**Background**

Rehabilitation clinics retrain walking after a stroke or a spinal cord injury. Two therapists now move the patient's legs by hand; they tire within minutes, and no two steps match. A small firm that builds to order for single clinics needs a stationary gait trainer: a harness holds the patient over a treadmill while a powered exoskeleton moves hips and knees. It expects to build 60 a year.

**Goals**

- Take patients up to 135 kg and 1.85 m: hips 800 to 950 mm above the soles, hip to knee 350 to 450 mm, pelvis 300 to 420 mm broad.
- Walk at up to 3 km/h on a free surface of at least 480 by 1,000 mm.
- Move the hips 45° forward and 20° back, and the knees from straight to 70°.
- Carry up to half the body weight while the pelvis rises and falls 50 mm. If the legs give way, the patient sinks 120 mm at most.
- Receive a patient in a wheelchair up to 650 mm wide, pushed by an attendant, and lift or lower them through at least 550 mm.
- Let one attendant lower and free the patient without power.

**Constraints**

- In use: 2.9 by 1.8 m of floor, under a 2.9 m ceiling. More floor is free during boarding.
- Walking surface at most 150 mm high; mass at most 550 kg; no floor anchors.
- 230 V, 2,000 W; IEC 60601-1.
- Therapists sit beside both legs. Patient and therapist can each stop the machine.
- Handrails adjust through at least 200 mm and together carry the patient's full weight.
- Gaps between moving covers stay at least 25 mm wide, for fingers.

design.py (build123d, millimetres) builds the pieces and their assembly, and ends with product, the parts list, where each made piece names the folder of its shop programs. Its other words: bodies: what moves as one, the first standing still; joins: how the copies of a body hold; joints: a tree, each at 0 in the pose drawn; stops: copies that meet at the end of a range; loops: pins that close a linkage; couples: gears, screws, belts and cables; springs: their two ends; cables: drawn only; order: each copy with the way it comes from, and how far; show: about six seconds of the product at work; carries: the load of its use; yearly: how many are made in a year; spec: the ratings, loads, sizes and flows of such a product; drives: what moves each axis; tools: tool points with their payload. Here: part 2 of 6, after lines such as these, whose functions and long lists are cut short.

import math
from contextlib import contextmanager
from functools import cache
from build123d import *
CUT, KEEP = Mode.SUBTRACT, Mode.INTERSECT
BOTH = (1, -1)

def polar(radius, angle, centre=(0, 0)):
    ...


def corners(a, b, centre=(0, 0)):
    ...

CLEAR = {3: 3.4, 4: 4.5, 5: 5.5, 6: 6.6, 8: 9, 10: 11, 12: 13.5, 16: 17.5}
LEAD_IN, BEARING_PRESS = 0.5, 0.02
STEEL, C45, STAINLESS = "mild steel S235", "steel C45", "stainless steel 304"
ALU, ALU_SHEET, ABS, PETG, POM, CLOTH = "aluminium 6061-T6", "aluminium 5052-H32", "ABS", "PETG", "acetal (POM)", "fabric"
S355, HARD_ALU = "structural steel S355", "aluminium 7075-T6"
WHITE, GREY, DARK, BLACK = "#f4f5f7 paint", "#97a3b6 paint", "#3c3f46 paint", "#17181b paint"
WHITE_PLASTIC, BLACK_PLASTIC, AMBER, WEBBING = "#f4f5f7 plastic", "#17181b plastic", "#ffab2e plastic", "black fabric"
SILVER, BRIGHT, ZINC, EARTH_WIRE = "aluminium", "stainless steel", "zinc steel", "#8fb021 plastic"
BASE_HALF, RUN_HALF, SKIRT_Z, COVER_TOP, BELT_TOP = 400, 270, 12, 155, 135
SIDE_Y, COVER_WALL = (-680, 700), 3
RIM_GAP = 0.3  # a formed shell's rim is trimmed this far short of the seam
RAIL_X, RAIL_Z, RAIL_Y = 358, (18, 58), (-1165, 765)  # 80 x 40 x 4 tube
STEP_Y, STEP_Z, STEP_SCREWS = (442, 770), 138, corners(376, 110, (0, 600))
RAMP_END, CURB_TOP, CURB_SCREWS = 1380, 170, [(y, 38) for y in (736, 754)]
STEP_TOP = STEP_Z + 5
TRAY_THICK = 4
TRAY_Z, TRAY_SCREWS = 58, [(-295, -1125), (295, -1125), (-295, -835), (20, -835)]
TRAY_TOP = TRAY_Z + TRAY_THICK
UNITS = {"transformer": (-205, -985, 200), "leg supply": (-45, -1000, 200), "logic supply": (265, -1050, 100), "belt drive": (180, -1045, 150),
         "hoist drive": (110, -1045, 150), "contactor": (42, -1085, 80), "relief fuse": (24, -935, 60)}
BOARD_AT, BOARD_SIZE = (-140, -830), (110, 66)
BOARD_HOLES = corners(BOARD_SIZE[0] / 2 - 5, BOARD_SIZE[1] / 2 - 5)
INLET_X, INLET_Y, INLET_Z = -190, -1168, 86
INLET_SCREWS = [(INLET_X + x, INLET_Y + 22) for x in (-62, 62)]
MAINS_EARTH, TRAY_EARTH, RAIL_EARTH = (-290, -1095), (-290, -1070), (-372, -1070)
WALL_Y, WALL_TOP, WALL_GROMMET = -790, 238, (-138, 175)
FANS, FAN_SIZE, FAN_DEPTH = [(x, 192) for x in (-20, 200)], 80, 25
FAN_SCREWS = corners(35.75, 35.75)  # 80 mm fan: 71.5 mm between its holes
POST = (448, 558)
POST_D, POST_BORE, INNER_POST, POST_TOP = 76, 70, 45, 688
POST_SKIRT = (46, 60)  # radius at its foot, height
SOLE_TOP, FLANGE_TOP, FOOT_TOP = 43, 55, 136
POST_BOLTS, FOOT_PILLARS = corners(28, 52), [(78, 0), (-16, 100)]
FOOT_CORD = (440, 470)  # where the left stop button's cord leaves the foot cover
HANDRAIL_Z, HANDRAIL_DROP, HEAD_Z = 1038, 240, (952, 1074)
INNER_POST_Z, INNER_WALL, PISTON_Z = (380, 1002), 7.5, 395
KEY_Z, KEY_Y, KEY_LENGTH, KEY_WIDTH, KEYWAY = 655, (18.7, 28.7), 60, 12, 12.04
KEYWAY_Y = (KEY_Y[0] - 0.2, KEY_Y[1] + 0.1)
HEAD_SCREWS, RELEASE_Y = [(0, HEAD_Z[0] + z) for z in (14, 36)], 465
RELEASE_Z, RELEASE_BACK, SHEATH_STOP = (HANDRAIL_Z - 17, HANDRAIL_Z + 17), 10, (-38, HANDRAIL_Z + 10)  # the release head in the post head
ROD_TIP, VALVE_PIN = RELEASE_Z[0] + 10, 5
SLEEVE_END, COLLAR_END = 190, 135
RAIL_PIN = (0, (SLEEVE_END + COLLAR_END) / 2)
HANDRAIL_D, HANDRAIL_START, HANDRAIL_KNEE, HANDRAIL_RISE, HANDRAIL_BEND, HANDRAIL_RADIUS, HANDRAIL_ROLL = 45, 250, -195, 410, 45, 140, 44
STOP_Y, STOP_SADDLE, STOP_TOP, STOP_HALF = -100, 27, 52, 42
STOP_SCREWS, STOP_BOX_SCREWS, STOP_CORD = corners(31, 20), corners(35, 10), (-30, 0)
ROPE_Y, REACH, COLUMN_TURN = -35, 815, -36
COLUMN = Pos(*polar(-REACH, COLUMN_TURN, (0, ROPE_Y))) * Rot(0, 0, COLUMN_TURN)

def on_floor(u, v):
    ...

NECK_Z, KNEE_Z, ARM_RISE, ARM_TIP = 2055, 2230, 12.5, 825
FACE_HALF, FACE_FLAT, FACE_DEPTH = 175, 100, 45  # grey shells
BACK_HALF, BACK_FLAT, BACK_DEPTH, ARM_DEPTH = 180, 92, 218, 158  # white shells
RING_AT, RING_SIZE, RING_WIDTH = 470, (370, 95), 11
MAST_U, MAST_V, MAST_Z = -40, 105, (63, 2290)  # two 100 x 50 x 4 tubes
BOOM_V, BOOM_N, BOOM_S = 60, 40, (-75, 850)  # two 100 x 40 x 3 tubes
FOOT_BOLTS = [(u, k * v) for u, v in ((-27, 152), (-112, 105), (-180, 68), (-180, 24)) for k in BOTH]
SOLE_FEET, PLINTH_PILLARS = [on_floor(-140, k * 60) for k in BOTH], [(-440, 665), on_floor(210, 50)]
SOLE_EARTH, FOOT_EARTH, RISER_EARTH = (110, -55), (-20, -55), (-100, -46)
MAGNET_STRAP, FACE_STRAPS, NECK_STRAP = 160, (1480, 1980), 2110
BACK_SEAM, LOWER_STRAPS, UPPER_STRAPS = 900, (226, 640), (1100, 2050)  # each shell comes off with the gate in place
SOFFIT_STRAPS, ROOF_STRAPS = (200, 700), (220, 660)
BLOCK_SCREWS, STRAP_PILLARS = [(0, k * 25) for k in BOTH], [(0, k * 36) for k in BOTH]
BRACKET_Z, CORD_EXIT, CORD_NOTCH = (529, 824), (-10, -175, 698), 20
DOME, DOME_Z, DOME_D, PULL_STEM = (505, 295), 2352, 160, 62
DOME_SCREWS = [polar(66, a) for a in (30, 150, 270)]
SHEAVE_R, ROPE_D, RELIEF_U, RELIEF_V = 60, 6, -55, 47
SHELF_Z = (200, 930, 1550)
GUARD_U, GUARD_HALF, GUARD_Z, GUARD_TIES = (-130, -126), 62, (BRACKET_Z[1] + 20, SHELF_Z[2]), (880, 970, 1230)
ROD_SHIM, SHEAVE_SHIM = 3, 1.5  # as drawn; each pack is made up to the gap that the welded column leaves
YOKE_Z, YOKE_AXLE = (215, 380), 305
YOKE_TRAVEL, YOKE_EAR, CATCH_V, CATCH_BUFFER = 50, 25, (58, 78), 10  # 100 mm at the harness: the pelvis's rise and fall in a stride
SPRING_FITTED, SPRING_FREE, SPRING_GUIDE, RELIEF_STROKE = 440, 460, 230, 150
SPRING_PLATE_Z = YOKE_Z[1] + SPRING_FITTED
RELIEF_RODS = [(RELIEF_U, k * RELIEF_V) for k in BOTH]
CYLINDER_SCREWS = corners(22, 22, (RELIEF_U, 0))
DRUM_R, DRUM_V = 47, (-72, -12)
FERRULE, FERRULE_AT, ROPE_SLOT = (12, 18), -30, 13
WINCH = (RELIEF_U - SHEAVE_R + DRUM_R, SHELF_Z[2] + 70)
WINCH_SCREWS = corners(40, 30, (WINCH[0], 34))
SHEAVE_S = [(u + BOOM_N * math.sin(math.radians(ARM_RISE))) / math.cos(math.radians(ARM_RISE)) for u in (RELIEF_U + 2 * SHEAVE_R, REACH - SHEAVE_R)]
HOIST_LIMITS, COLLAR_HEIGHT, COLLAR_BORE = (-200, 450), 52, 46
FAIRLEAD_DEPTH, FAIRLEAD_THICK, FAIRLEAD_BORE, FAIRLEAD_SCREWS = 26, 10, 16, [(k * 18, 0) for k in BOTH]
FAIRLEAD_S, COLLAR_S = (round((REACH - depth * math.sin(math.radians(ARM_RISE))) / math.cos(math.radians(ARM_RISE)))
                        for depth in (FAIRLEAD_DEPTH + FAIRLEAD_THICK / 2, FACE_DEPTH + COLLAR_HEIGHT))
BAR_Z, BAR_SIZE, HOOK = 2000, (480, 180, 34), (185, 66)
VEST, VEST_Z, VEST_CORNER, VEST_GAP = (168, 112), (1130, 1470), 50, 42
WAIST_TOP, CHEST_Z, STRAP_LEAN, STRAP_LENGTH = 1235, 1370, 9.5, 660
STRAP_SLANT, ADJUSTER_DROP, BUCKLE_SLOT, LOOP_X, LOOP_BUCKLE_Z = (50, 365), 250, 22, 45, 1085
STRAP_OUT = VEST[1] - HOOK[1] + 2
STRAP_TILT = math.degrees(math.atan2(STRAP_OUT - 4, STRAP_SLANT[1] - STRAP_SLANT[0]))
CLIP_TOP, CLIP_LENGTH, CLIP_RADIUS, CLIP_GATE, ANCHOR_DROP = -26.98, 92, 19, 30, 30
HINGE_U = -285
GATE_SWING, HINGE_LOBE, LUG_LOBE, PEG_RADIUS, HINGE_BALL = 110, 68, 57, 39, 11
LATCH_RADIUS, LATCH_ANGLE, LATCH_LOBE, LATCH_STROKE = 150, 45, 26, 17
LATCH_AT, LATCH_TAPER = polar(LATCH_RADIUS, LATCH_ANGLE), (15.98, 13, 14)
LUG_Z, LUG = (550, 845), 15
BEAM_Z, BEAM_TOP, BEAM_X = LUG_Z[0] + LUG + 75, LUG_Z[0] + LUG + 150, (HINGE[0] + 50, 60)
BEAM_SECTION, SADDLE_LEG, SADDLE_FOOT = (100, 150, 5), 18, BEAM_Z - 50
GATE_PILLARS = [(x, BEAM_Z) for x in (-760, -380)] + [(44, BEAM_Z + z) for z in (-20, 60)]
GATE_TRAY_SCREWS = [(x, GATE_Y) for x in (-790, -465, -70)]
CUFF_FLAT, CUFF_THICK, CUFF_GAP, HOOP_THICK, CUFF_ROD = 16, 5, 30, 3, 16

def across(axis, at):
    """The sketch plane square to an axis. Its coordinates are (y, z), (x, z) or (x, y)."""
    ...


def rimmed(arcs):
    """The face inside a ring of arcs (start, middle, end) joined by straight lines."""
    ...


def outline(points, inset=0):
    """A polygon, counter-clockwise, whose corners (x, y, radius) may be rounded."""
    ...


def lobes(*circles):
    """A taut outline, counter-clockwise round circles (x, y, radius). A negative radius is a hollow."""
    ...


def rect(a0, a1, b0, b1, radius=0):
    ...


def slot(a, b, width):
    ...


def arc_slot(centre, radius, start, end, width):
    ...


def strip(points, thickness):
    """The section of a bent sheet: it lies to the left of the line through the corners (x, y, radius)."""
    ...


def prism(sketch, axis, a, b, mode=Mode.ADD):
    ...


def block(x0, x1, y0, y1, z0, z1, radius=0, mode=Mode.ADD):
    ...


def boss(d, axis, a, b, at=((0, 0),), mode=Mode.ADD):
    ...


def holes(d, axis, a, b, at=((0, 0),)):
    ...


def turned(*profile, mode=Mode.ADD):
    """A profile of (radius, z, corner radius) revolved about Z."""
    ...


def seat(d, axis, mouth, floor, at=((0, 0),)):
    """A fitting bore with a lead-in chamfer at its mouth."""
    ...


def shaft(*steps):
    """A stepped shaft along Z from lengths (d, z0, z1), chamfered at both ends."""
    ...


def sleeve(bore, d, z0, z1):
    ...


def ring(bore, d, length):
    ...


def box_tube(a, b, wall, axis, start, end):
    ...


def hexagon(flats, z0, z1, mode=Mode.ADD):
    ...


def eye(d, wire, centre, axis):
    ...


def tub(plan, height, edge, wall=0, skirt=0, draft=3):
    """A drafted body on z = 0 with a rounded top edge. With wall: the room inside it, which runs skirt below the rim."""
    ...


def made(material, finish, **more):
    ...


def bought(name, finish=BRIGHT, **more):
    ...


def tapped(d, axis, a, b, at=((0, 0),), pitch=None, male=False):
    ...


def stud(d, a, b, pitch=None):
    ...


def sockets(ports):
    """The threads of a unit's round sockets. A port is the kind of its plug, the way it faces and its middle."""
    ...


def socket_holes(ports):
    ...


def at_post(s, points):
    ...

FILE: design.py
CURB_SLOPE = 12


def curb(s):
    """Lies along its top flange, from the crest down to the ramp's end."""
    level = lambda y, z: tuple((Rot(0, 0, CURB_SLOPE) * Pos(y - STEP_Y[1] - 40, z - CURB_TOP)).position)[:2]
    x, start = RAIL_X + 43, SIDE_Y[1] + 2
    with BuildPart() as p:
        prism(outline([level(start, SKIRT_Z), level(1150, SKIRT_Z), level(1165, 0), level(RAMP_END, 0), (565, -10), (545, -10), (545, -6), (0, -6), (0, -10), (-20, -10), level(start, STEP_TOP)]), "X", s * (x - 3), s * x)
        prism(strip([(s * x, -9), (s * x, 0, 6), (s * (x - 30), 0)][::s], 3), "Y", 0, 545)
        holes(CLEAR[6], "X", s * (x - 3), s * x, [level(*at) for at in CURB_SCREWS])
    return p.part


@made(ALU_SHEET, WHITE)
def make_left_curb():
    return curb(1)


@made(ALU_SHEET, WHITE)
def make_right_curb():
    return curb(-1)


# ---------------------------------------------------------------- Electrical tray

def ears(x, y, length):
    return [(x, y + k * (length / 2 + 6)) for k in BOTH]


def cased(width, length, height, radius=3, ports=None):
    with BuildPart() as p:
        block(-width / 2, width / 2, -length / 2, length / 2, 0, height, radius)
        prism(slot(*ears(0, 0, length), 12), "Z", 0, 2)
        holes(CLEAR[4], "Z", 0, 2, ears(0, 0, length))
        socket_holes(ports or {})
    return p.part


def at_board(points):
    return [(BOARD_AT[0] + x, BOARD_AT[1] + y) for x, y in points]


@made(STEEL, ZINC)
def make_electrical_tray():
    with BuildPart() as p:
        prism(outline([(-310, -1165, 5), (310, -1165, 5), (310, -945, 5), (60, -945, 5), (60, -792, 5), (-310, -792, 5)]), "Z", 0, TRAY_THICK)
        holes(CLEAR[5], "Z", 0, TRAY_THICK, TRAY_SCREWS)
        holes(4, "Z", 0, TRAY_THICK, [at for unit in UNITS.values() for at in ears(*unit)] + INLET_SCREWS + [MAINS_EARTH, TRAY_EARTH])
        holes(3, "Z", 0, TRAY_THICK, at_board(BOARD_HOLES))
    return p.part


@made(STEEL, DARK)
def make_splash_wall():
    """Shuts the electrics off from the running belt. The fans blow out through it, above the belt"""
    floor, (x, z) = TRAY_Z - 10, WALL_GROMMET
    with BuildPart() as p:
        prism(strip([(WALL_Y - 35, floor), (WALL_Y + 3, floor, 6), (WALL_Y + 3, WALL_TOP)], 3), "X", 42 - RAIL_X, RAIL_X - 42)
        grille = [slot(*[(a + step, b + k * math.sqrt(35 ** 2 - step ** 2)) for k in BOTH], 6) for a, b in FANS for step in range(-27, 28, 9)]
        prism(grille + [rect(x - 12, x + 12, z - 10, z + 10, 2)], "Y", WALL_Y, WALL_Y + 3, CUT)
        holes(4, "Y", WALL_Y, WALL_Y + 3, [(a + u, b + v) for a, b in FANS for u, v in FAN_SCREWS])
    return p.part


@bought("fan 80 x 80 x 25, 24 V 2 W, 70 m3/h", BLACK_PLASTIC, grams=90)
def make_bay_fan():
    # Its frame, hub and struts, without the blades
    with BuildPart() as p:
        half = FAN_SIZE / 2
        block(-half, half, -half, half, 0, FAN_DEPTH, 4)
        holes(FAN_SIZE - 4, "Z", 0, FAN_DEPTH)
        boss(32, "Z", 0, FAN_DEPTH - 2)
        prism([slot(polar(half - 2, a), polar(2 - half, a), 4) for a in (45, 135)], "Z", 0, 3)
        holes(CLEAR[4], "Z", 0, FAN_DEPTH, FAN_SCREWS)
    return p.part


@made("galvanised steel DX51D", ZINC)
def make_inlet_bracket():
    floor = TRAY_TOP
    with BuildPart() as p:
        prism(strip([(INLET_Y, INLET_Z + 22), (INLET_Y, floor, 4), (INLET_Y + 32, floor)], 2), "X", INLET_X - 72, INLET_X + 72)
        prism(rect(INLET_X - 45, INLET_X + 5, INLET_Z - 13, INLET_Z + 15), "Y", INLET_Y, INLET_Y + 2, CUT)
        holes(20, "Y", INLET_Y, INLET_Y + 2, [(INLET_X + 32, INLET_Z)])
        holes(CLEAR[4], "Z", floor, floor + 2, INLET_SCREWS)
    return p.part


@bought("mains inlet IEC 60320 C14, 230 V 10 A, with filter, two fuses and switch, clip fixing", BLACK_PLASTIC, grams=120)
def make_mains_inlet():
    with BuildPart() as p:
        block(-28, 28, -17, 17, 0, 3, 2)
        block(-25, 25, -14, 14, -55, 0)
        block(-21, 3, -9, 9, -15, 3, 2, CUT)
    return p.part


@bought("panel socket RJ45 for the console, clip fixing", BLACK_PLASTIC, grams=20)
def make_console_socket():
    with BuildPart() as p:
        shaft((20, -28, 0), (26, 0, 3))
        block(-6, 6, -5, 5, -12, 3, mode=CUT)
    return p.part


@bought("earth ring lug M4 with toothed lock washer", "brass", material="copper", grams=2)
def make_earth_lug():
    with BuildPart() as p:
        prism(lobes((0, 0, 5), (16, 0, 2.5)), "Z", 0, 1.5)
        boss(4.6, "X", 10, 20, [(0, 2.6)])
        holes(CLEAR[4], "Z", 0, 1.5)
    return p.part


@bought("toroidal isolating transformer 230 V 2000 VA with thermal fuse and inrush limiter", BLACK_PLASTIC, grams=14000)
def make_transformer():
    return cased(200, UNITS["transformer"][2], 90, 95)


@bought("power supply 230 V to 48 V 1500 W, 60 A peak, with fan, screw terminals and brake chopper", SILVER, grams=1900)
def make_leg_supply():
    return cased(105, UNITS["leg supply"][2], 60)


@bought("power supply 230 V to 24 V 150 W with screw terminals", SILVER, grams=450)
def make_logic_supply():
    return cased(70, UNITS["logic supply"][2], 40)


MAINS_DRIVE_PORTS = {name: (kind, "+Z", x, y, 130) for name, kind, x, y in (
    ("mains", "power", 0, -56), ("mains link", "power", 0, -37), ("link", "signal", 0, -18), ("torque off", "signal", -15, 0), ("torque off link", "signal", 15, 0),
    ("bus", "signal", 0, 18), ("feedback", "signal", -15, 36), ("brake", "signal", 15, 36), ("motor", "power", 0, 58))}


@bought("servo drive 230 V 750 W, CAN, brake output, limit switch inputs, two-channel safe torque off with loop-through", DARK, grams=1100)
def make_mains_drive():
    return cased(55, UNITS["belt drive"][2], 130, ports=MAINS_DRIVE_PORTS)


@bought("safety contactor, four poles 25 A and a mirror contact, coil 24 V 5 W", WHITE_PLASTIC, grams=480)
def make_contactor():
    return cased(45, UNITS["contactor"][2], 90)


@bought("touch-safe fuse holder with screw terminals and a 10 x 38 fuse, 8 A gG, 250 V DC", WHITE_PLASTIC, grams=60)
def make_relief_fuse():
    return cased(18, UNITS["relief fuse"][2], 60)


@made("FR4", "green")
def make_stop_board():
    a, b = (size / 2 for size in BOARD_SIZE)
    with BuildPart() as p:
        block(-a, a, -b, b, 0, 1.6)
        holes(3.2, "Z", 0, 1.6, BOARD_HOLES)
    return p.part


# ---------------------------------------------------------------- Posts and handrails

@made(STEEL, WHITE)
def make_post_flange():
    with BuildPart() as p:
        block(-44, 44, -68, 68, SOLE_TOP, FLANGE_TOP, 10)
        holes(CLEAR[10], "Z", SOLE_TOP, FLANGE_TOP, POST_BOLTS)
        holes(10, "Z", SOLE_TOP, FLANGE_TOP)
    return p.part


def bush_screws(key_side):
    """The two screws that hold a post's bush, on either side of its key"""
    return [facing((*polar(1, key_side + a), 0), *polar(POST_D / 2, key_side + a), KEY_Z) for a in (40, -40)]


@made(S355, WHITE)
def make_outer_post():
    with BuildPart() as p:
        sleeve(POST_BORE, POST_D, FLANGE_TOP, POST_TOP)
        holes(CLEAR[6], "Y", 0, POST_D, [(0, KEY_Z)])
        with Locations(*bush_screws(90)):
            Hole(4.1, 10)
    return p.part


@made(ALU, SILVER)
def make_post_bush():
    """Hard anodised and greased. Its keyway lies toward +x."""
    bore, r = INNER_POST / 2 + 0.05, POST_BORE / 2 - 0.15
    with BuildPart() as p:
        turned((bore, POST_TOP - 70), (r - 1, POST_TOP - 70), (r, POST_TOP - 69), (r, POST_TOP), (POST_D / 2, POST_TOP), (POST_D / 2, POST_TOP + 9), (POST_D / 2 - 2, POST_TOP + 11), (bore, POST_TOP + 11))
        block(0, KEYWAY_Y[1], -KEYWAY / 2, KEYWAY / 2, POST_TOP - 70, POST_TOP + 11, mode=CUT)
        holes(CLEAR[6], "X", 0, POST_D, [(0, KEY_Z)])
        with Locations(*bush_screws(0)):
            Hole(4, 20)
    return p.part


def key_slot(width, travel=0):
    run = (KEY_LENGTH - KEY_WIDTH) / 2
    return slot((0, KEY_Z - run), (0, KEY_Z + run + travel), width)


@made(C45, "blackened steel")
def make_post_key():
    """Keeps the inner post from turning and ends its travel"""
    with BuildPart() as p:
        prism(key_slot(KEY_WIDTH), "Y", *KEY_Y)
        holes(6, "Y", *KEY_Y, [(0, KEY_Z)])
    return p.part


@made("alloy steel 42CrMo4", "chrome")
def make_inner_post(stock=0):
    """Ground to size and chrome plated."""
    with BuildPart() as p:
        sleeve(INNER_POST - 2 * INNER_WALL, INNER_POST + 2 * stock, *INNER_POST_Z)
        prism(key_slot(KEYWAY, HANDRAIL_DROP), "Y", KEYWAY_Y[0], INNER_POST, CUT)
        holes(12.2, "Y", 0, INNER_POST, HEAD_SCREWS)
        holes(6, "Y", 0, INNER_POST, [(0, PISTON_Z)])
    return p.part


@made(POM, WHITE_PLASTIC)
def make_post_piston():
    bore, r = INNER_POST / 2 + 0.1, POST_BORE / 2 - 0.2
    with BuildPart() as p:
        turned((bore, -15), (r - 1, -15), (r, -14), (r, 15), (bore, 15))
        holes(6.2, "Y", 0, POST_D)
    return p.part


def release_pocket():
    return rect(-20, 20, *RELEASE_Z, 9.5)


@made(S355, WHITE)
def make_post_head():
    """Its pocket, which the rail's sleeve hides, takes the gas spring's release head."""
    with BuildPart() as p:
        block(-38, 38, -38, 38, *HEAD_Z, 6)
        seat(INNER_POST + 0.05, "Z", HEAD_Z[0], INNER_POST_Z[1])
        holes(10.2, "Z", HEAD_Z[0], RELEASE_Z[0])
        prism(release_pocket(), "Y", -38, RELEASE_BACK, CUT)
        holes(12, "Y", 0, 38, HEAD_SCREWS)
    return p.part


POST_SPRING = "lockable gas spring 10/28, 220 N, rigid to 7 kN, 250 mm stroke, with a release pin in its rod"


@bought(POST_SPRING, BLACK, grams=650, threads=stud(10, FLANGE_TOP, FLANGE_TOP - 11))
def make_post_cylinder():
    with BuildPart() as p:
        shaft((10, FLANGE_TOP - 11, FLANGE_TOP), (28, FLANGE_TOP, 720))
        holes(24.1, "Z", 440, 706)
        holes(10.1, "Z", 706, 720)
    return p.part


@bought(POST_SPRING, "chrome", grams=200, threads=stud(10, ROD_TIP - 18, ROD_TIP, 1))
def make_post_rod():
    with BuildPart() as p:
        shaft((24, 688, 700), (10, 700, ROD_TIP), (4, ROD_TIP, ROD_TIP + VALVE_PIN))
    return p.part


@bought("Bowden release head M10 x 1 for a lockable gas spring, with 4:1 rocker and sheath stop", ZINC, material="zinc", grams=75,
        threads=tapped(10, "Z", RELEASE_Z[0], ROD_TIP, pitch=1))
def make_release_head():
    """The cable pulls the rocker's long arm toward the sheath's stop, and its short arm presses the rod's pin down."""
    (low, top), (y, z), pin = RELEASE_Z, SHEATH_STOP, ROD_TIP + VALVE_PIN
    with BuildPart() as p:
        block(-10, 10, y + 10, RELEASE_BACK, low, top - 0.1, 2)
        block(-3, 3, y + 14, RELEASE_BACK, ROD_TIP, top, mode=CUT)
        prism(outline([(-3, pin, 1), (7, pin, 2), (7, z + 5, 2), (1, z + 5, 2), (1, pin + 4), (-3, pin + 3, 1)]), "X", -2.5, 2.5)
        boss(3, "X", -10, 10, [(3, pin + 2)])
        boss(9, "Y", y, y + 10, [(0, z)])
        holes(2, "Y", y, y + 14, [(0, z)])
        holes(10, "Z", low, ROD_TIP)
    return p.part


LEVER_SCREWS = [(0, RELEASE_Y + k * 25) for k in BOTH]


@made(S355, WHITE)
def make_rail_sleeve():
    with BuildPart() as p:
        boss(60, "Y", SLEEVE_END, POST[1] - 38)
        holes(50, "Y", SLEEVE_END, POST[1])
        holes(5, "Z", -30, 0, LEVER_SCREWS)
        holes(8, "Z", -30, 0, [(0, RELEASE_Y)])
    return p.part


@bought("release lever for a lockable gas spring", BLACK_PLASTIC, grams=60)
def make_release_lever():
    with BuildPart() as p:
        prism(slot(*LEVER_SCREWS, 18), "Z", -34, -30)
        prism(outline([(455, -34), (452, -44), (375, -50, 3), (375, -58, 3), (476, -56, 8), (476, -34)]), "X", 5, 12)
        holes(CLEAR[5], "Z", -34, -30, LEVER_SCREWS)
    return p.part


@made(STAINLESS, BRIGHT)
def make_rail_collar():
    with BuildPart() as p:
        bore, length = HANDRAIL_D / 2 + 0.15, SLEEVE_END - COLLAR_END  # room for the tolerance of the tube's masked end, which epoxy fills
        turned((bore, -60), (24.3, -60), (24.8, -59.5), (24.8, 0), (30, 0), (30, length - 3), (27, length), (bore, length))
        holes(10, "X", -30, 30, [(0, length / 2)])
    return p.part


def handrail_path():
    """Start, the two ends of the bend, and the tip, as (y, z) before the rail is rolled inward."""
    reach = HANDRAIL_RADIUS * math.tan(math.radians(HANDRAIL_BEND / 2))
    return [(HANDRAIL_START, 0), (HANDRAIL_KNEE + reach, 0), *(polar(length, 180 - HANDRAIL_BEND, (HANDRAIL_KNEE, 0)) for length in (reach, HANDRAIL_RISE))]


@made(S355, "#23252b paint")
def make_handrail():
    start, into, out, tip = handrail_path()
    with BuildPart() as p:
        with BuildLine(Plane.YZ):
            Line(start, into)
            TangentArc(into, out, tangent=(-1, 0))
            Line(out, tip)
        with BuildSketch(across("Y", HANDRAIL_START)):
            Circle(HANDRAIL_D / 2)
            Circle(HANDRAIL_D / 2 - 3, mode=CUT)
        sweep()
        holes(10, "Z", -HANDRAIL_D, HANDRAIL_D, [RAIL_PIN])
    return p.part


@made(ALU, SILVER)
def make_rail_cap():
    with BuildPart() as p:
        r = HANDRAIL_D / 2
        turned((0, -12), (r - 3.6, -12), (r - 3.1, -11.5), (r - 3.1, 0), (r, 0), (r, 10, 8), (0, 10))
    return p.part


def post_window(s):
    return Pos(s * POST[0], POST[1]) * Face(Wire.make_circle(POST_D / 2 + 1))


def foot_body(wall=0, skirt=0):
    y = POST[1]
    return Pos(0, 0, SKIRT_Z) * tub([(350, y - 195, 20), (564, y - 66, 35), (564, y + 66, 35), (350, y + 195, 20)], FOOT_TOP - SKIRT_Z, 12, wall, skirt)


@made(ABS, WHITE_PLASTIC)
def make_post_foot():
    with BuildPart() as p:
        add(foot_body())
        add(foot_body(COVER_WALL, 1), mode=CUT)
        block(0, BASE_HALF + 2, 0, 900, 0, FOOT_TOP, mode=CUT)
        prism([post_window(1), Pos(*FOOT_CORD) * rect(-12, 12, -10, 10, 2)], "Z", 100, FOOT_TOP, CUT)
        holes(CLEAR[5], "Z", 100, FOOT_TOP, at_post(1, FOOT_PILLARS))
    return p.part


@made(PETG, WHITE_PLASTIC)
def make_post_skirt():
    """Blends a post into its foot cover, and hides the gap round it."""
    bore, (rim, height) = POST_D / 2 + 0.5, POST_SKIRT
    with BuildPart() as p:
        turned((bore, 0), (rim, 0), (rim, 3), (bore + 1.5, 35, 200), (bore + 1.5, height), (bore, height))
    return p.part


def stop_clamp_half(k, height, screw_hole, cord_hole):
    prism(outline([(-42, k), (42, k), (42, k * height, 4), (-42, k * height, 4)][::k]), "Y", -26, 26)
    holes(HANDRAIL_D, "Y", -26, 26)
    holes(screw_hole, "Z", -height, 20, STOP_SCREWS)
    holes(cord_hole, "Z", 0, k * height, [STOP_CORD])


@made(ALU, BLACK)
def make_stop_housing():
    """The saddle under the palm switch's box."""
    with BuildPart() as p:
        stop_clamp_half(1, STOP_SADDLE, 5, 9)
        holes(CLEAR[4], "Z", 0, STOP_SADDLE, STOP_BOX_SCREWS)
        holes(8, "Z", 0, STOP_SADDLE - 16, STOP_BOX_SCREWS)
    return p.part


@made(ALU, BLACK)
def make_stop_clamp():
    with BuildPart() as p:
        stop_clamp_half(-1, 38, CLEAR[5], 12)
    return p.part


@bought("cable gland M12 x 1.5 for 3 to 6.5 mm", BLACK_PLASTIC, material="PA6", grams=4, threads=stud(12, 0, -12, 1.5))
def make_cord_gland():
    with BuildPart() as p:
        shaft((12, -12, 5.5), (16.7, 5.5, 22))
        hexagon(15, 0, 3.5)
        holes(6, "Z", -12, 22)
    return p.part


STOP_BUTTON = "enclosed emergency stop palm switch 84 x 84, latching, two break contacts 24 V 4 A"


@bought(STOP_BUTTON, BLACK_PLASTIC, grams=110, threads=tapped(4, "Z", STOP_SADDLE, STOP_SADDLE + 12, STOP_BOX_SCREWS))
def make_stop_box():
    """The switch's base, with its two contact blocks and the room for their wires."""
    a, floor = STOP_HALF, STOP_SADDLE + 3
    with BuildPart() as p:
        block(-a, a, -a, a, STOP_SADDLE, STOP_TOP, 8)
        block(3 - a, a - 3, 3 - a, a - 3, floor, STOP_TOP, 5, CUT)
        boss(9, "Z", floor, floor + 11, STOP_BOX_SCREWS)
        prism([rect(k, k * 11, -19, 19, 1) for k in BOTH], "Z", floor, floor + 33)
        holes(4, "Z", STOP_SADDLE, STOP_SADDLE + 12, STOP_BOX_SCREWS)
        holes(9, "Z", STOP_SADDLE, floor, [STOP_CORD])
    return p.part


@bought(STOP_BUTTON, "#f2d21b plastic", grams=70)
def make_stop_button_base():
    a = STOP_HALF
    with BuildPart() as p:
        block(-a, a, -a, a, 0, 16, 8)
        turned((0, 16), (39, 16), (36, 20), (36, 28), (0, 28))
        block(3 - a, a - 3, 3 - a, a - 3, 0, 13, 5, CUT)
    return p.part


@bought(STOP_BUTTON, "#ea4326 plastic", grams=40)
def make_stop_button():
    with BuildPart() as p:
        turned((0, 28), (43, 28), (43, 71, 38), (0, 71))
    return p.part


# ---------------------------------------------------------------- Column and arm

@made(STEEL, DARK)
def make_sole_plate():
    x = -RAIL_X - 40
    with BuildPart() as p:
        prism(outline([(x, 70), (x, POST[1] + 135), (-540, 632, 30), (*on_floor(-215, 92), 20), (*on_floor(-215, -92), 20), (*on_floor(-50, -170), 30)]), "Z", RAIL_Z[0], SOLE_TOP)
        holes(16, "Z", 0, SOLE_TOP, [on_floor(*at) for at in FOOT_BOLTS])
        holes(10, "Z", 0, SOLE_TOP, at_post(-1, POST_BOLTS) + SOLE_FEET)
        holes(5, "Z", 0, SOLE_TOP, PLINTH_PILLARS)
        holes(4, "Z", SOLE_TOP - 10, SOLE_TOP, [on_floor(*SOLE_EARTH)])
    return p.part


def column_plan(inset):
    half = [(FACE_DEPTH, FACE_FLAT, 40), (-8, BACK_HALF + 4, 30), (-50, BACK_HALF - 6, 40), (-BACK_DEPTH, BACK_FLAT, 40)]
    return outline(half + [(u, -v, r) for u, v, r in half[::-1]], inset)


def plinth_body(wall=0, skirt=0):
    plan = [(*on_floor(550, -205), 12), (-345, 755, 20), (-545, 660, 60), (*on_floor(-240, 110), 50), (*on_floor(-240, -110), 50), (*on_floor(-50, -205), 70)]
    return Pos(0, 0, SKIRT_Z) * tub(plan, FOOT_TOP - SKIRT_Z, 10, wall, skirt)


def plinth_windows():
    return [COLUMN * column_plan(3), post_window(-1)]


@made(ABS, WHITE_PLASTIC)
def make_plinth():
    with BuildPart() as p:
        add(plinth_body())
        add(plinth_body(COVER_WALL, 1), mode=CUT)
        block(-BASE_HALF - 2, 0, -200, 900, 0, FOOT_TOP, mode=CUT)
        prism(plinth_windows(), "Z", FOOT_TOP - 5, FOOT_TOP, CUT)
        holes(CLEAR[5], "Z", FOOT_TOP - 5, FOOT_TOP, PLINTH_PILLARS)
    return p.part


@made(STEEL, DARK)
def make_column_foot():
    with BuildPart() as p:
        prism(column_plan(6), "Z", SOLE_TOP, MAST_Z[0])
        holes(CLEAR[16], "Z", SOLE_TOP, MAST_Z[0], FOOT_BOLTS)
        holes(20, "Z", SOLE_TOP, MAST_Z[0], [(MAST_U, k * MAST_V) for k in BOTH])  # drains
        holes(4, "Z", MAST_Z[0] - 10, MAST_Z[0], [FOOT_EARTH, RISER_EARTH])
    return p.part


@made(STEEL, DARK)
def make_mast_tube():
    with BuildPart() as p:
        box_tube(100, 50, 4, "Z", *MAST_Z)
    return p.part


@made(STEEL, DARK)
def make_boom_tube():
    with BuildPart() as p:
        box_tube(40, 100, 3, "X", *BOOM_S)
        holes(20.2, "Y", -20, 20, [(s, 0) for s in SHEAVE_S])
    return p.part


@made(STEEL, DARK)
def make_rope_keeper():
    """Spaces the boom's tubes, and keeps a slack rope in its sheave."""
    with BuildPart() as p:
        boss(8, "Y", 20 - BOOM_V, BOOM_V - 20)
    return p.part


@made(STEEL, DARK)
def make_cross_strap():
    with BuildPart() as p:
        block(-15, 15, -110, 110, 0, 5, 3)
        holes(CLEAR[5], "Z", 0, 5, BLOCK_SCREWS)
        holes(5, "Z", 0, 5, STRAP_PILLARS)
    return p.part


def shelf(back):
    block(back, -5, 25 - MAST_V, MAST_V - 25, 0, 10, 3)


@made(STEEL, DARK)
def make_relief_shelf():
    with BuildPart() as p:
        shelf(-90)
        holes(CLEAR[8], "Z", 0, 10, RELIEF_RODS)
        holes(CLEAR[6], "Z", 0, 10, CYLINDER_SCREWS)
        holes(28, "Z", 0, 10, [(RELIEF_U, 0)])
    return p.part


@made(STEEL, DARK)
def make_winch_shelf():
    with BuildPart() as p:
        shelf(-145)
        holes(CLEAR[8], "Z", 0, 10, WINCH_SCREWS)
        prism(slot((RELIEF_U - SHEAVE_R, DRUM_V[0] + 14), (RELIEF_U - SHEAVE_R, DRUM_V[1] - 12), 20), "Z", 0, 10, CUT)
    return p.part

@made(STEEL, DARK)
def make_rope_guard():
    """Stands between the rope's fall and the cables that rise behind it, which are tied to it through the slots along its edges"""
    with BuildPart() as p:
        prism(rect(-GUARD_HALF, GUARD_HALF, *GUARD_Z, 2), "X", *GUARD_U)
        prism([slot((k * (GUARD_HALF - 9), z - 4), (k * (GUARD_HALF - 9), z + 4), 5) for k in BOTH for z in GUARD_TIES], "X", *GUARD_U, CUT)
        holes(16, "X", *GUARD_U, [(v, UPPER_STRAPS[0]) for _, v in STRAP_PILLARS] + [(v, FACE_STRAPS[0]) for _, v in BLOCK_SCREWS])  # for two pillars, and a driver
    return p.part


def hinge_bracket(quadrant=None):
    """Bored before welding: the hinge's two spherical bearings take up what the weld pulls."""
    back = MAST_U - 50
    half = [(back, 62), (back, 122), (-125, 122, 10), (-195, HINGE_LOBE, 20), (HINGE_U - HINGE_LOBE, HINGE_LOBE, HINGE_LOBE - 1)]
    prism(outline([(-160, 30, 15)] + half + [(u, -v, *r) for u, v, *r in half[::-1]] + [(-160, -30, 15)]), "Z", 0, 20)
    if quadrant:
        prism(quadrant, "Z", 0, 20)
    holes(36, "Z", 0, 20, [(HINGE_U, 0)])
    seat(42 - BEARING_PRESS, "Z", 20, HINGE_BALL - 8, [(HINGE_U, 0)])


@made(STEEL, DARK)
def make_lower_hinge_bracket():
    """Its slot ends the gate's swing."""
    shut = 90 - COLUMN_TURN
    with BuildPart() as p:
        hinge_bracket()
        prism(arc_slot((HINGE_U, 0), PEG_RADIUS, shut + 1.5, shut + GATE_SWING - 1.5, 18), "Z", 0, 20, CUT)
    return p.part


LATCH_HOLES = [polar(LATCH_RADIUS, LATCH_ANGLE - COLUMN_TURN + a, (HINGE_U, 0)) for a in (0, GATE_SWING)]


@made(STEEL, DARK)
def make_upper_hinge_bracket():
    """Its quadrant takes the latch with the gate shut and open."""
    axis, shut = (HINGE_U, 0), LATCH_ANGLE - COLUMN_TURN
    turns = (shut - 90, shut, shut + GATE_SWING, shut + GATE_SWING + 90, shut + 270)
    arcs = zip((LATCH_HOLES[0], axis, LATCH_HOLES[1], axis), (LATCH_LOBE, LATCH_RADIUS + LATCH_LOBE, LATCH_LOBE, LATCH_LOBE), turns, turns[1:])
    with BuildPart() as p:
        hinge_bracket(rimmed([[Vector(polar(radius, a, centre)) for a in (start, (start + end) / 2, end)] for centre, radius, start, end in arcs]))
        seat(24, "Z", 20, 0, LATCH_HOLES)
    return p.part


@bought("hardened locating bush 24 x 20 for a tapered 16 mm index pin", "blackened steel", material="bearing steel 100Cr6")
def make_latch_bush():
    wide, narrow, depth = LATCH_TAPER
    with BuildPart() as p:
        turned((narrow / 2 - 0.3, 0), (12, 0), (12, 20), (wide / 2, 20), (narrow / 2, 20 - depth), (narrow / 2 - 0.3, 17 - depth))
    return p.part


HINGE_BEARING = "spherical plain bearing GE 25 UK, 25 x 42 x 20, PTFE lined"


@bought(HINGE_BEARING, grams=65)
def make_hinge_bush():
    with BuildPart() as p:
        boss(42, "Z", -8, 8)
        Sphere(17.77, mode=CUT)
    return p.part


@bought(HINGE_BEARING, grams=55)
def make_hinge_ball():
    with BuildPart() as p:
        sleeve(25, 42, -10, 10)
        Sphere(17.75, mode=KEEP)
    return p.part


# Shells, formed along Z: x runs along the column or the arm, y across it

FACE_SECTION = [(FACE_HALF + 1, -14), (FACE_HALF - 0.6, 9, 14), (FACE_FLAT, FACE_DEPTH, 50)]
BACK_SECTION = [(BACK_HALF + 1, -14), (BACK_HALF - 3, 45, 80), (BACK_FLAT, BACK_DEPTH, 45)]
ROOF_SECTION = [(FACE_HALF + 1, -14), (FACE_HALF - 3, 62, 150), (78, ARM_DEPTH, 40)]


def trough(section, start, end, wall=0, skirt=0):
    """A body of one section between x = start and end, with both ends turned round."""
    half = [(0, -14), *section, (0, section[-1][1])]
    face = outline(half[1:-1] + [(-y, *rest) for y, *rest in section[::-1]], wall) & rect(0, 200, -skirt, 300)
    with BuildPart() as p:
        prism(face.face(), "X", start, end)
        for x, turn in ((start, 90), (end, -90)):
            add(Solid.revolve(across("X", x) * face.face(), turn, Axis((x, 0, 0), (0, 0, 1))))
        mirror(about=Plane.XZ)
    return p.part


# Section, start, end, and whether that end is open
COLUMN_FACE, NECK_FACE = (FACE_SECTION, FOOT_TOP + 1, NECK_Z - 0.5, True), (FACE_SECTION, NECK_Z + 0.5, KNEE_Z, True)
LOWER_BACK, UPPER_BACK = (BACK_SECTION, FOOT_TOP + 1, BACK_SEAM - 0.5, True), (BACK_SECTION, BACK_SEAM + 0.5, KNEE_Z, False)
ARM_SOFFIT, ARM_ROOF = (FACE_SECTION, 0, ARM_TIP, False), (ROOF_SECTION, 1, ARM_TIP, False)


def trough_room(section, start, end, open_end, skirt=1):
    return trough(section, start - 10, end + 10 * open_end, COVER_WALL, skirt)


def trough_shell(section, start, end, open_end):
    add(trough(section, start - 10, end + 10 * open_end))
    add(trough_room(section, start, end, open_end), mode=CUT)
    block(start, end + 200 * (not open_end), -200, 200, RIM_GAP, 300, mode=KEEP)


def mitre(x, k):
    """What is routed off a grey shell where column and arm meet, beyond x on the side k."""
    lean = math.tan(math.radians(45 - ARM_RISE / 2))
    half = [(x - k * (0.6 + lean * depth), y) for y, depth in ((FACE_FLAT + 2, FACE_DEPTH), (FACE_HALF + 19, 0))] + [(x + k * 20, FACE_HALF + 19)]
    return outline((half + [(a, -y) for a, y in half[::-1]])[::-k])


@made(ABS, GREY)
def make_column_face():
    with BuildPart() as p:
        trough_shell(*COLUMN_FACE)
    return p.part


@made(ABS, GREY)
def make_neck_face():
    with BuildPart() as p:
        trough_shell(*NECK_FACE)
        prism(mitre(KNEE_Z, 1), "Z", -1, FACE_DEPTH, CUT)
    return p.part


def oval(inset):
    run = (RING_SIZE[0] - RING_SIZE[1]) / 2
    return slot((RING_AT - run, 0), (RING_AT + run, 0), RING_SIZE[1] - 2 * inset)


def soffit_windows():
    return [mitre(0, -1), oval(-0.3), slot((COLLAR_S, 0), (ARM_TIP, 0), COLLAR_BORE)]


@made(ABS, GREY)
def make_arm_soffit():
    with BuildPart() as p:
        trough_shell(*ARM_SOFFIT)
        prism(soffit_windows(), "Z", -1, FACE_DEPTH, CUT)
    return p.part


def seam_notches():
    """Where the hinge brackets and the cables to the gate pass between the two lower shells."""
    return [*(rect(z - 6, z + 26, -HINGE_LOBE - 4, HINGE_LOBE + 4, 7) for z in BRACKET_Z), rect(755, 795, -45, 45, 7)]


def cord_notch():
    return rect(CORD_EXIT[2] - 12, CORD_EXIT[2] + 12, -200, -160, 7)


@made(ABS, WHITE)
def make_upper_column_back():
    with BuildPart() as p:
        trough_shell(*UPPER_BACK)
        holes(CLEAR[5], "Z", 200, BACK_DEPTH, [(z, v) for z in UPPER_STRAPS for _, v in STRAP_PILLARS])
    return p.part


def lower_back(k):
    with BuildPart() as p:
        trough_shell(*LOWER_BACK)
        block(0, BACK_SEAM, k * RIM_GAP, k * 200, 0, 300, mode=KEEP)
        prism(seam_notches(), "Z", 0, BACK_DEPTH, CUT)
        if k < 0:
            prism(cord_notch(), "Z", -1, CORD_NOTCH, CUT)
        holes(CLEAR[5], "Z", 200, BACK_DEPTH, [(z, v) for z in LOWER_STRAPS for _, v in STRAP_PILLARS if k * v > 0])
    return p.part


@made(ABS, WHITE)
def make_lower_column_back():
    return lower_back(-1)


@made(ABS, WHITE)
def make_service_panel():
    return lower_back(1)


def roof_openings():
    return [(rect(482, 556, 160, 200, 7), 36)]


@made(ABS, WHITE)
def make_arm_roof():
    with BuildPart() as p:
        trough_shell(*ARM_ROOF)
        for sketch, depth in roof_openings():
            prism(sketch, "Z", -1, depth, CUT)
        holes(CLEAR[5], "Z", 150, ARM_DEPTH, [(s, v) for s in ROOF_STRAPS for _, v in STRAP_PILLARS])
    return p.part


@made(ABS, WHITE_PLASTIC)
def make_mounting_block():
    with BuildPart() as p:
        block(-14, 14, -45, 45, 0, FACE_DEPTH - COVER_WALL - 15)
        holes(5, "Z", 0, 20, BLOCK_SCREWS)
    return p.part


@made(ABS, WHITE_PLASTIC)
def make_magnet_block():
    """Holds the column face's lower end, where no screw could be reached."""
    with BuildPart() as p:
        block(-14, 14, -45, 45, 0, FACE_DEPTH - COVER_WALL - 15)
        holes(20.2, "Z", 0, 5, BLOCK_SCREWS)
    return p.part


@bought("MAGNET 20x5")
def make_cover_magnet():
    with BuildPart() as p:
        boss(20, "Z", 0, 5)
    return p.part


@made("acrylic", AMBER)
def make_light_ring():
    with BuildPart() as p:
        prism(oval(0), "Z", 0, 4)
        prism(oval(RING_WIDTH), "Z", 0, 4, CUT)
    return p.part


@made(ABS, GREY)
def make_ring_infill():
    with BuildPart() as p:
        prism(oval(RING_WIDTH + 0.3), "Z", 0, COVER_WALL)
    return p.part


@bought("amber LED light panel 24 V 6 W, 400 x 125", WHITE_PLASTIC, grams=220)
def make_light_panel():
    with BuildPart() as p:
        prism(oval(-15), "Z", -6, 0)
    return p.part


@made(PETG, GREY)
def make_rope_collar():
    """Trim only: the rope clears it at 12 degrees off plumb."""
    bore = COLLAR_BORE / 2
    with BuildPart() as p:
        turned((bore + 4, 0), (82, 0), (80, 10), (62, 13), (59, 26), (44, 29), (40, 44), (29, COLLAR_HEIGHT), (bore, COLLAR_HEIGHT))
    return p.part


@made(STEEL, DARK)
def make_fairlead_stirrup():
    """Welded across the boom's tubes, so that a side pull on the rope goes into steel"""
    v = BOOM_V + 20 + 4
    with BuildPart() as p:
        prism(strip([(v, -25), (v, FAIRLEAD_DEPTH, 10), (-v, FAIRLEAD_DEPTH, 10), (-v, -25)], 4), "X", -20, 20)
        holes(FAIRLEAD_BORE + 8, "Z", 0, FAIRLEAD_DEPTH)
        holes(4, "Z", 0, FAIRLEAD_DEPTH, [at[::-1] for at in FAIRLEAD_SCREWS])
    return p.part


@made(POM, BLACK_PLASTIC)
def make_fairlead():
    """A wear ring with a rounded throat. The rope sways 4 degrees before it touches"""
    bore = FAIRLEAD_BORE / 2
    with BuildPart() as p:
        turned((bore, 0, 4), (25, 0), (25, FAIRLEAD_THICK), (bore, FAIRLEAD_THICK, 4))
        holes(CLEAR[4], "Z", 0, FAIRLEAD_THICK, FAIRLEAD_SCREWS)
    return p.part


@made(S355, WHITE)
def make_dome_bracket():
    root = BOOM_V + 20 - DOME[1]
    with BuildPart() as p:
        prism(lobes((0, 0, DOME_D / 2), (-50, -90, -20), (-28, root + 2, 2), (28, root + 2, 2), (50, -90, -20)), "Z", 0, 6)
        holes(CLEAR[4], "Z", 0, 6, DOME_SCREWS)
        holes(4, "Z", 0, 6, ears(0, 0, 50))
        holes(14, "Z", 0, 6)
    return p.part


@made(PETG, WHITE_PLASTIC)
def make_dome_cap():
    r = DOME_D / 2
    with BuildPart() as p:
        turned((58, 0), (r, 0), (r, 45, 20), (r - 28, 75), (0, 75), (0, 70), (40, 70), (58, 45))
        holes(5, "Z", 0, 16, DOME_SCREWS)
        prism([rect(k * 10, k * 20, -r, -40) for k in BOTH], "Z", 0, 10, CUT)
    return p.part


@bought("INSERT M4x8", "brass")
def make_dome_insert():
    with BuildPart() as p:
        sleeve(4, 5, -8, 0)
    return p.part


@made(PETG, WHITE_PLASTIC)
def make_dome_bowl():
    r = DOME_D / 2
    with BuildPart() as p:
        turned((7, -42), (30, -42), (r, -26, 24), (r, 0), (7, 0))
        holes(CLEAR[4], "Z", -42, 0, DOME_SCREWS)
        holes(9, "Z", -42, -9, DOME_SCREWS)
    return p.part


@bought("pull-cord release with Bowden cable, sprung, with two break contacts 24 V 2 A", BLACK_PLASTIC, grams=190)
def make_pull_switch():
    with BuildPart() as p:
        add(cased(36, 50, 40))
        shaft((12, -PULL_STEM, 1))
    return p.part


# ---------------------------------------------------------------- Hoist and weight relief

@made(ALU, SILVER)
def make_sheave():
    with BuildPart() as p:
        rim, root = SHEAVE_R + 4, SHEAVE_R - ROPE_D / 2
        turned((18, -9), (rim, -9), (rim, -3.3), (root, -3.3, 3.2), (root, 3.3, 3.2), (rim, 3.3), (rim, 9), (21.5, 9), (21 - BEARING_PRESS / 2, 8.5), (21 - BEARING_PRESS / 2, -6), (18, -6))
    return p.part


@bought("BEARING 6004")
def make_sheave_outer_ring():
    return ring(27.6, 42, 12)


@bought("BEARING 6004")
def make_sheave_inner_ring():
    return ring(20, 27, 12)


def axle(half):
    with BuildPart() as p:
        shaft((19.99, 0.2 - half, half), (28, half, half + 3))
        holes(8, "Z", -half, 20 - half)
    return p.part


@made(STAINLESS, BRIGHT)
def make_boom_axle():
    return axle(BOOM_V + 20)


@made(STAINLESS, BRIGHT)
def make_yoke_axle():
    return axle(28)


@made(ALU, SILVER)
def make_boom_spacer():
    return ring(21, 26, BOOM_V - 26 - SHEAVE_SHIM)


@bought("pack of shim rings DIN 988 20 x 28, made up to fit: 0 to 3 thick", material=STEEL)
def make_sheave_shim():
    return ring(20.1, 28, SHEAVE_SHIM)


@made(ALU, SILVER)
def make_yoke_spacer():
    return ring(21, 26, 6)


@made(ALU, SILVER)
def make_sheave_yoke():
    """Its ears meet the catches on the masts when a patient's legs give way."""
    low, top = YOKE_Z
    half = [(CATCH_V[1], low, 3), (CATCH_V[1], low + YOKE_EAR, 2), (28, low + YOKE_EAR, 8), (28, top - 50, 8), (72, top - 50, 3), (72, top, 2), (12, top, 2), (12, low + 21, 8)]
    with BuildPart() as p:
        prism(outline(half + [(-v, z, r) for v, z, r in half[::-1]]), "X", -22, 22)
        holes(20, "Y", -28, 28, [(0, YOKE_AXLE)])
        holes(20, "Z", top - 50, top, [(0, v) for _, v in RELIEF_RODS])
        holes(18, "Z", low, low + YOKE_EAR, [(0, v) for _, v in RELIEF_RODS])
    return p.part


@bought("plain bush 16 x 20 x 20", "bronze", material="phosphor bronze")
def make_plate_bush():
    return ring(16.02, 20, 20)


@made("rubber", "black rubber")
def make_yoke_buffer():
    with BuildPart() as p:
        block(-16, 22, -34, 34, 0, YOKE_Z[0] - SHELF_Z[0] - 10, 3)
        holes(22, "Z", 0, 10)  # the travel sensor looks through it
    return p.part


@made(STEEL, DARK)
def make_yoke_catch():
    with BuildPart() as p:
        block(-22, 22, CATCH_V[0], MAST_V - 25, CATCH_BUFFER, CATCH_BUFFER + 25)
    return p.part


@made("rubber", "black rubber")
def make_catch_buffer():
    with BuildPart() as p:
        block(-22, 22, *CATCH_V, 0, CATCH_BUFFER, 3)
    return p.part


@bought("pack of shim rings DIN 988 8 x 14, made up to fit: 0 to 6 thick", material=STEEL)
def make_rod_shim():
    return ring(8.1, 14, ROD_SHIM)


RELIEF_ROD = SHELF_Z[1] - SHELF_Z[0] - 10 - ROD_SHIM


@bought(f"ground guide shaft 16 h6 x {RELIEF_ROD}, ends tapped M8", "chrome", grams=1120, threads=tapped(8, "Z", 0, 20) + tapped(8, "Z", RELIEF_ROD, RELIEF_ROD - 20))
def make_relief_rod():
    with BuildPart() as p:
        shaft((15.98, 0, RELIEF_ROD))
        holes(8, "Z", 0, 20)
        holes(8, "Z", RELIEF_ROD - 20, RELIEF_ROD)
    return p.part


@made("spring steel", "blackened steel")
def make_relief_spring():
    # The room that its coils take
    return ring(38, 50, SPRING_FITTED)


@made(POM, WHITE_PLASTIC)
def make_spring_guide():
    return ring(17, 35, SPRING_GUIDE)


@made(ALU, SILVER)
def make_spring_plate():
    with BuildPart() as p:
        prism(slot((0, -RELIEF_V), (0, RELIEF_V), 54), "Z", 0, 20)
        seat(20, "Z", 20, 0, [(0, v) for _, v in RELIEF_RODS])
        holes(12, "Z", 0, 20)
    return p.part


# The sockets face the rear mast, away from both falls of the rope.
RELIEF_PORTS = {name: (12, "+Y", -16, 30, z) for name, z in (("supply", 255), ("bus out", 205), ("bus and torque off in", 110), ("sensor", 60))}
RELIEF_CYLINDER = "electric cylinder 48 V 200 W with its own CAN drive and safe torque off, 3500 N, 150 mm stroke, self-locking lead screw"


@bought(RELIEF_CYLINDER, SILVER, grams=3400, threads=tapped(6, "Z", 0, 16, corners(22, 22)) + sockets(RELIEF_PORTS))
def make_relief_cylinder():
    with BuildPart() as p:
        block(-30, 30, -30, 30, 0, 380, 5)
        holes(22.1, "Z", 0, 20)
        holes(34.1, "Z", 20, RELIEF_STROKE + 50)
        holes(6, "Z", 0, 16, corners(22, 22))
        socket_holes(RELIEF_PORTS)
    return p.part


RAM_END = SPRING_PLATE_Z + 20 - SHELF_Z[1] - 10


@bought(RELIEF_CYLINDER, "chrome", grams=600, threads=stud(12, RAM_END, RAM_END - 18))
def make_relief_ram():
    with BuildPart() as p:
        shaft((12, RAM_END - 18, RAM_END), (22, RAM_END, RELIEF_STROKE + 20), (34, RELIEF_STROKE + 20, RELIEF_STROKE + 50))
    return p.part


@bought("laser distance sensor 24 V, 15 to 100 mm, CAN", BLACK_PLASTIC, grams=60, threads=tapped(6, "Z", 0, -12, [(-22, k * 22) for k in BOTH]))
def make_travel_sensor():
    """Its lens looks up through the shelf at the yoke's underside. With the cylinder's place that gives the springs' length, and so the relief."""
    with BuildPart() as p:
        block(-30, 16, -30, 30, -25, 0, 3)
        holes(18, "Z", -5, 0)
        holes(6, "Z", -12, 0, [(-22, k * 22) for k in BOTH])
    return p.part


WINCH_UNIT = ("winch gear motor 230 V 750 W, 50:1 bevel gearbox that runs back, 24 V power-off brake with Bowden release, "
              "centrifugal lowering brake, multi-turn absolute encoder, geared limit switches")
WINCH_PORTS, BRAKE_RELEASE = {"motor": (23, "+Z", -70, 54, 250), "feedback": (12, "+Z", -70, 12, 250)}, (-28, 34, 280)
WINCH_FEET = [(u - WINCH[0], v) for u, v in WINCH_SCREWS]


@bought(WINCH_UNIT, "#5f7fa8 paint", grams=7400, threads=tapped(8, "Z", -60, -42, WINCH_FEET) + sockets(WINCH_PORTS))
def make_winch_gearbox():
    with BuildPart() as p:
        prism(rect(-84, 58, -60, 60, 10), "Y", -8, 76)
        block(-90, -10, -6, 74, 60, 250, 8)
        holes(25.1, "Y", -8, 10)
        holes(70.1, "Y", 10, 58)
        holes(8, "Z", -60, -42, WINCH_FEET)
        boss(12, "Z", 250, BRAKE_RELEASE[2], [BRAKE_RELEASE[:2]])
        socket_holes(WINCH_PORTS)
    return p.part


KEY_SLOT = ((0, DRUM_V[0] + 12), (0, DRUM_V[1] - 10), 8)  # ISO 773 key 8 x 7


@bought(WINCH_UNIT, grams=1200, threads=tapped(8, "Y", DRUM_V[0] + 0.5, DRUM_V[0] + 20))
def make_winch_shaft():
    with BuildPart() as p:
        boss(25, "Y", DRUM_V[0] + 0.5, 12)
        boss(32, "Y", DRUM_V[1], -9)
        boss(70, "Y", 10.05, 57.95)
        prism(slot(*KEY_SLOT), "Z", 8.5, 15.5)
        holes(8, "Y", DRUM_V[0], DRUM_V[0] + 20)
    return p.part


def rope_slot():
    return slot((FERRULE_AT, 0), (FERRULE_AT, -58), ROPE_D + 0.5)


def ferrule_pocket():
    return rect(FERRULE_AT - 9.5, FERRULE_AT + 9.5, -FERRULE[1] / 2, FERRULE[1] / 2 + 0.2, 3.2)


@made(ALU, SILVER)
def make_winch_drum():
    """The rope's ferrule lies sunk in its end, under the cover. Three dead turns stay on it."""
    r, width = DRUM_R - ROPE_D / 2, DRUM_V[1] - DRUM_V[0]
    with BuildPart() as p:
        turned((12.51, 0.5), (13, 0), (57, 0), (57, 6), (r, 6), (r, width - 6), (57, width - 6), (57, width), (12.51, width))
        block(0, 15.8, -4.01, 4.01, 0, width, mode=CUT)
        prism(rope_slot(), "Z", width - ROPE_SLOT, width, CUT)
        prism(ferrule_pocket(), "Z", width - ROPE_SLOT - (FERRULE[0] - ROPE_D) / 2, width, CUT)
    return p.part


@bought("swaged end stop for 6 mm wire rope", grams=12)
def make_rope_ferrule():
    return ring(ROPE_D, *FERRULE)


@made(STAINLESS, BRIGHT)
def make_drum_cover():
    return ring(CLEAR[8], 96, 2)


# ---------------------------------------------------------------- Spreader bar and harness

@made(ALU, "#26282e paint")
def make_spreader_bar():
    a, b, height = BAR_SIZE[0] / 2, BAR_SIZE[1] / 2, BAR_SIZE[2]
    end = [(a - 90, -58, 12), (a - 82, -b, 10), (a, -b, 18), (a, b, 18), (a - 82, b, 10), (a - 90, 58, 12)]
    with BuildPart() as p:
        prism(outline(end + [(-x, -y, r) for x, y, r in end]), "Z", 0, height)
        fillet(p.faces().sort_by(Axis.Z)[0].edges(), 8)
        prism([rect(k * 30, k * (a - 10), -48, 48, 14) for k in BOTH], "Z", 6, height, CUT)
        holes(8, "Z", 0, height, corners(*HOOK))
        holes(12, "Z", 6, height)
    return p.part


@bought("rope swivel 5 kN with M12 stud, swaged", grams=160, threads=stud(12, 0, -20))
def make_rope_swivel():
    with BuildPart() as p:
        shaft((12, -20, 0), (30, 0, 22), (12, 22, 45))
    return p.part


@bought("eye bolt DIN 580 M8", "blackened steel", grams=55, threads=stud(8, 0, 13))
def make_eye_bolt():
    with BuildPart() as p:
        shaft((20, -6, 0), (8, 0, 13))
        eye(28, 8, (0, 0, -21), "Y")
    return p.part


@bought("screw-gate carabiner 100 x 8", "chrome", grams=70)
def make_carabiner():
    r, gate = CLIP_RADIUS, (CLIP_GATE - CLIP_LENGTH) / 2
    with BuildPart() as p:
        with BuildLine(Plane.YZ):
            Line((r, gate), (r, -r))
            ThreePointArc((r, -r), (0, 0), (-r, -r))
            Line((-r, -r), (-r, r - CLIP_LENGTH))
            ThreePointArc((-r, r - CLIP_LENGTH), (0, -CLIP_LENGTH), (r, r - CLIP_LENGTH))
            Line((r, r - CLIP_LENGTH), (r, gate - CLIP_GATE))
        with BuildSketch(Plane((0, r, gate))):
            Circle(4)
        sweep()
    return p.part


@bought("screw-gate carabiner 100 x 8", "#d8323c paint", grams=12)
def make_carabiner_gate():
    with BuildPart() as p:
        shaft((15, -CLIP_GATE / 2, CLIP_GATE / 2))
    return p.part


@bought("self-locking anchor clip for 40 mm webbing", "blackened steel", material=STEEL, grams=45)
def make_strap_anchor():
    with BuildPart() as p:
        prism(lobes((0, 0, 12), (-21, 6 - ANCHOR_DROP, 5), (-21, -11 - ANCHOR_DROP, 5), (21, -11 - ANCHOR_DROP, 5), (21, 6 - ANCHOR_DROP, 5)), "Y", -2, 2)
        holes(12, "Y", -2, 2)
        prism(rect(-21, 21, -ANCHOR_DROP, 6 - ANCHOR_DROP, 1), "Y", -2, 2, CUT)
    return p.part


def on_strap(drop, off=0):
    """A point (y, z) beside the outer face of a harness strap's slanted run."""
    return 4 + off + (drop - STRAP_SLANT[0]) * math.tan(math.radians(STRAP_TILT)), -drop


@made(CLOTH, WEBBING)
def make_harness_strap():
    """Runs up through its anchor and back down through the ladder clip that sets its length."""
    top, low = STRAP_SLANT
    with BuildPart() as p:
        prism(strip([(STRAP_OUT, -STRAP_LENGTH), (*on_strap(low), 30), (*on_strap(top), 30), (4, 4, 4), (-4, 4, 4), (-4, -30, 30),
                     (*on_strap(top + 5, -4.1), 30), on_strap(low - 25, -4.1)], 2), "X", -20, 20)
    return p.part


@bought("self-locking steel ladder clip for 40 mm webbing, 5 kN", "blackened steel", material=STEEL, grams=50)
def make_strap_adjuster():
    with BuildPart() as p:
        prism(rect(-25, 25, -22, 22, 4), "Y", -6, 2)
        prism([rect(-19, 19, k * 4, k * 15, 1.5) for k in BOTH], "Y", -6, 2, CUT)
        block(-20.1, 20.1, -3.95, -0.1, -22, 22, mode=CUT)
    return p.part


@made(CLOTH, WEBBING)
def make_harness_vest():
    """A waist belt with four padded panels that rise to the straps. It is open over the chest."""
    (a, b), (low, top), flat = VEST, VEST_Z, VEST[0] - VEST_CORNER - 2
    half = [(a, low), (a, CHEST_Z - 10), (flat, CHEST_Z - 10), (flat, top, 15), (flat - 45, top, 20), (VEST_GAP, CHEST_Z + 30)]
    with BuildPart() as p:
        add(band(a, b, VEST_CORNER, low, top, 1))
        prism(outline(half + [(-x, *rest) for x, *rest in half[::-1]]), "Y", -b, b, KEEP)
        prism(rect(-VEST_GAP, VEST_GAP, WAIST_TOP, top, 15), "Y", -b, 0, CUT)
    return p.part


@made(CLOTH, WEBBING)
def make_chest_strap():
    """Sewn on at one end, and drawn back through a buckle. Waist and leg loops have the same."""
    turn = BUCKLE_SLOT - 3
    with BuildPart() as p:
        prism(strip([(100, 0), (turn, 0, 4), (turn, -8, 4), (100, -8)], 2), "Z", -20, 20)
    return p.part


@bought("quick-release buckle clip with two adjusters for 40 mm webbing, 9 kN", BLACK, material=HARD_ALU, grams=60)
def make_harness_buckle():
    # Its two halves as one, shut
    with BuildPart() as p:
        prism(rect(-BUCKLE_SLOT - 8, BUCKLE_SLOT + 8, -26, 26, 5), "Y", -6, -2)
        prism(rect(-14, 14, -26, 26, 3), "Y", -10, -6)
        prism([rect(k * (BUCKLE_SLOT - 4), k * (BUCKLE_SLOT + 0.8), -20.5, 20.5) for k in BOTH] + [rect(-8, 8, k * 20, k * 30, 3) for k in BOTH], "Y", -10, -2, CUT)
    return p.part


@made(CLOTH, WEBBING)
def make_leg_loop():
    y = VEST[1] + CUFF_THICK
    with BuildPart() as p:
        prism(strip([(-VEST[1], LOOP_BUCKLE_Z - 35), (-VEST[1], 900, 80), (y, 900, 100), (y, VEST_Z[0] + 50)], CUFF_THICK), "X", -35, 35)
    return p.part


# ---------------------------------------------------------------- Gate

@made(STEEL, WHITE)
def make_gate_beam():
    with BuildPart() as p:
        box_tube(*BEAM_SECTION, "X", *BEAM_X)
        holes(5, "Y", -50, 50, [(x, z - BEAM_Z) for x, z in GATE_PILLARS])
        holes(5, "Z", 60, 75, [(x, 0) for x, _ in GATE_TRAY_SCREWS])
    return p.part


@made(STEEL, WHITE)
def make_beam_cap():
    """Welded on all round, it keeps the beam's end square under the tower's moment"""
    a, b, wall = BEAM_SECTION
    with BuildPart() as p:
        prism(rect(3 - a / 2, a / 2 - 3, 3 - b / 2, b / 2 - 3, 2 * wall - 3), "X", 0, wall)
    return p.part


@made(STEEL, WHITE)
def make_gate_upright():
    with BuildPart() as p:
        box_tube(100, 100, 4, "Z", LUG_Z[0] + LUG, LUG_Z[1])
        holes(CLEAR[5], "X", 40, 50, [(0, BEAM_Z)])  # vent
    return p.part
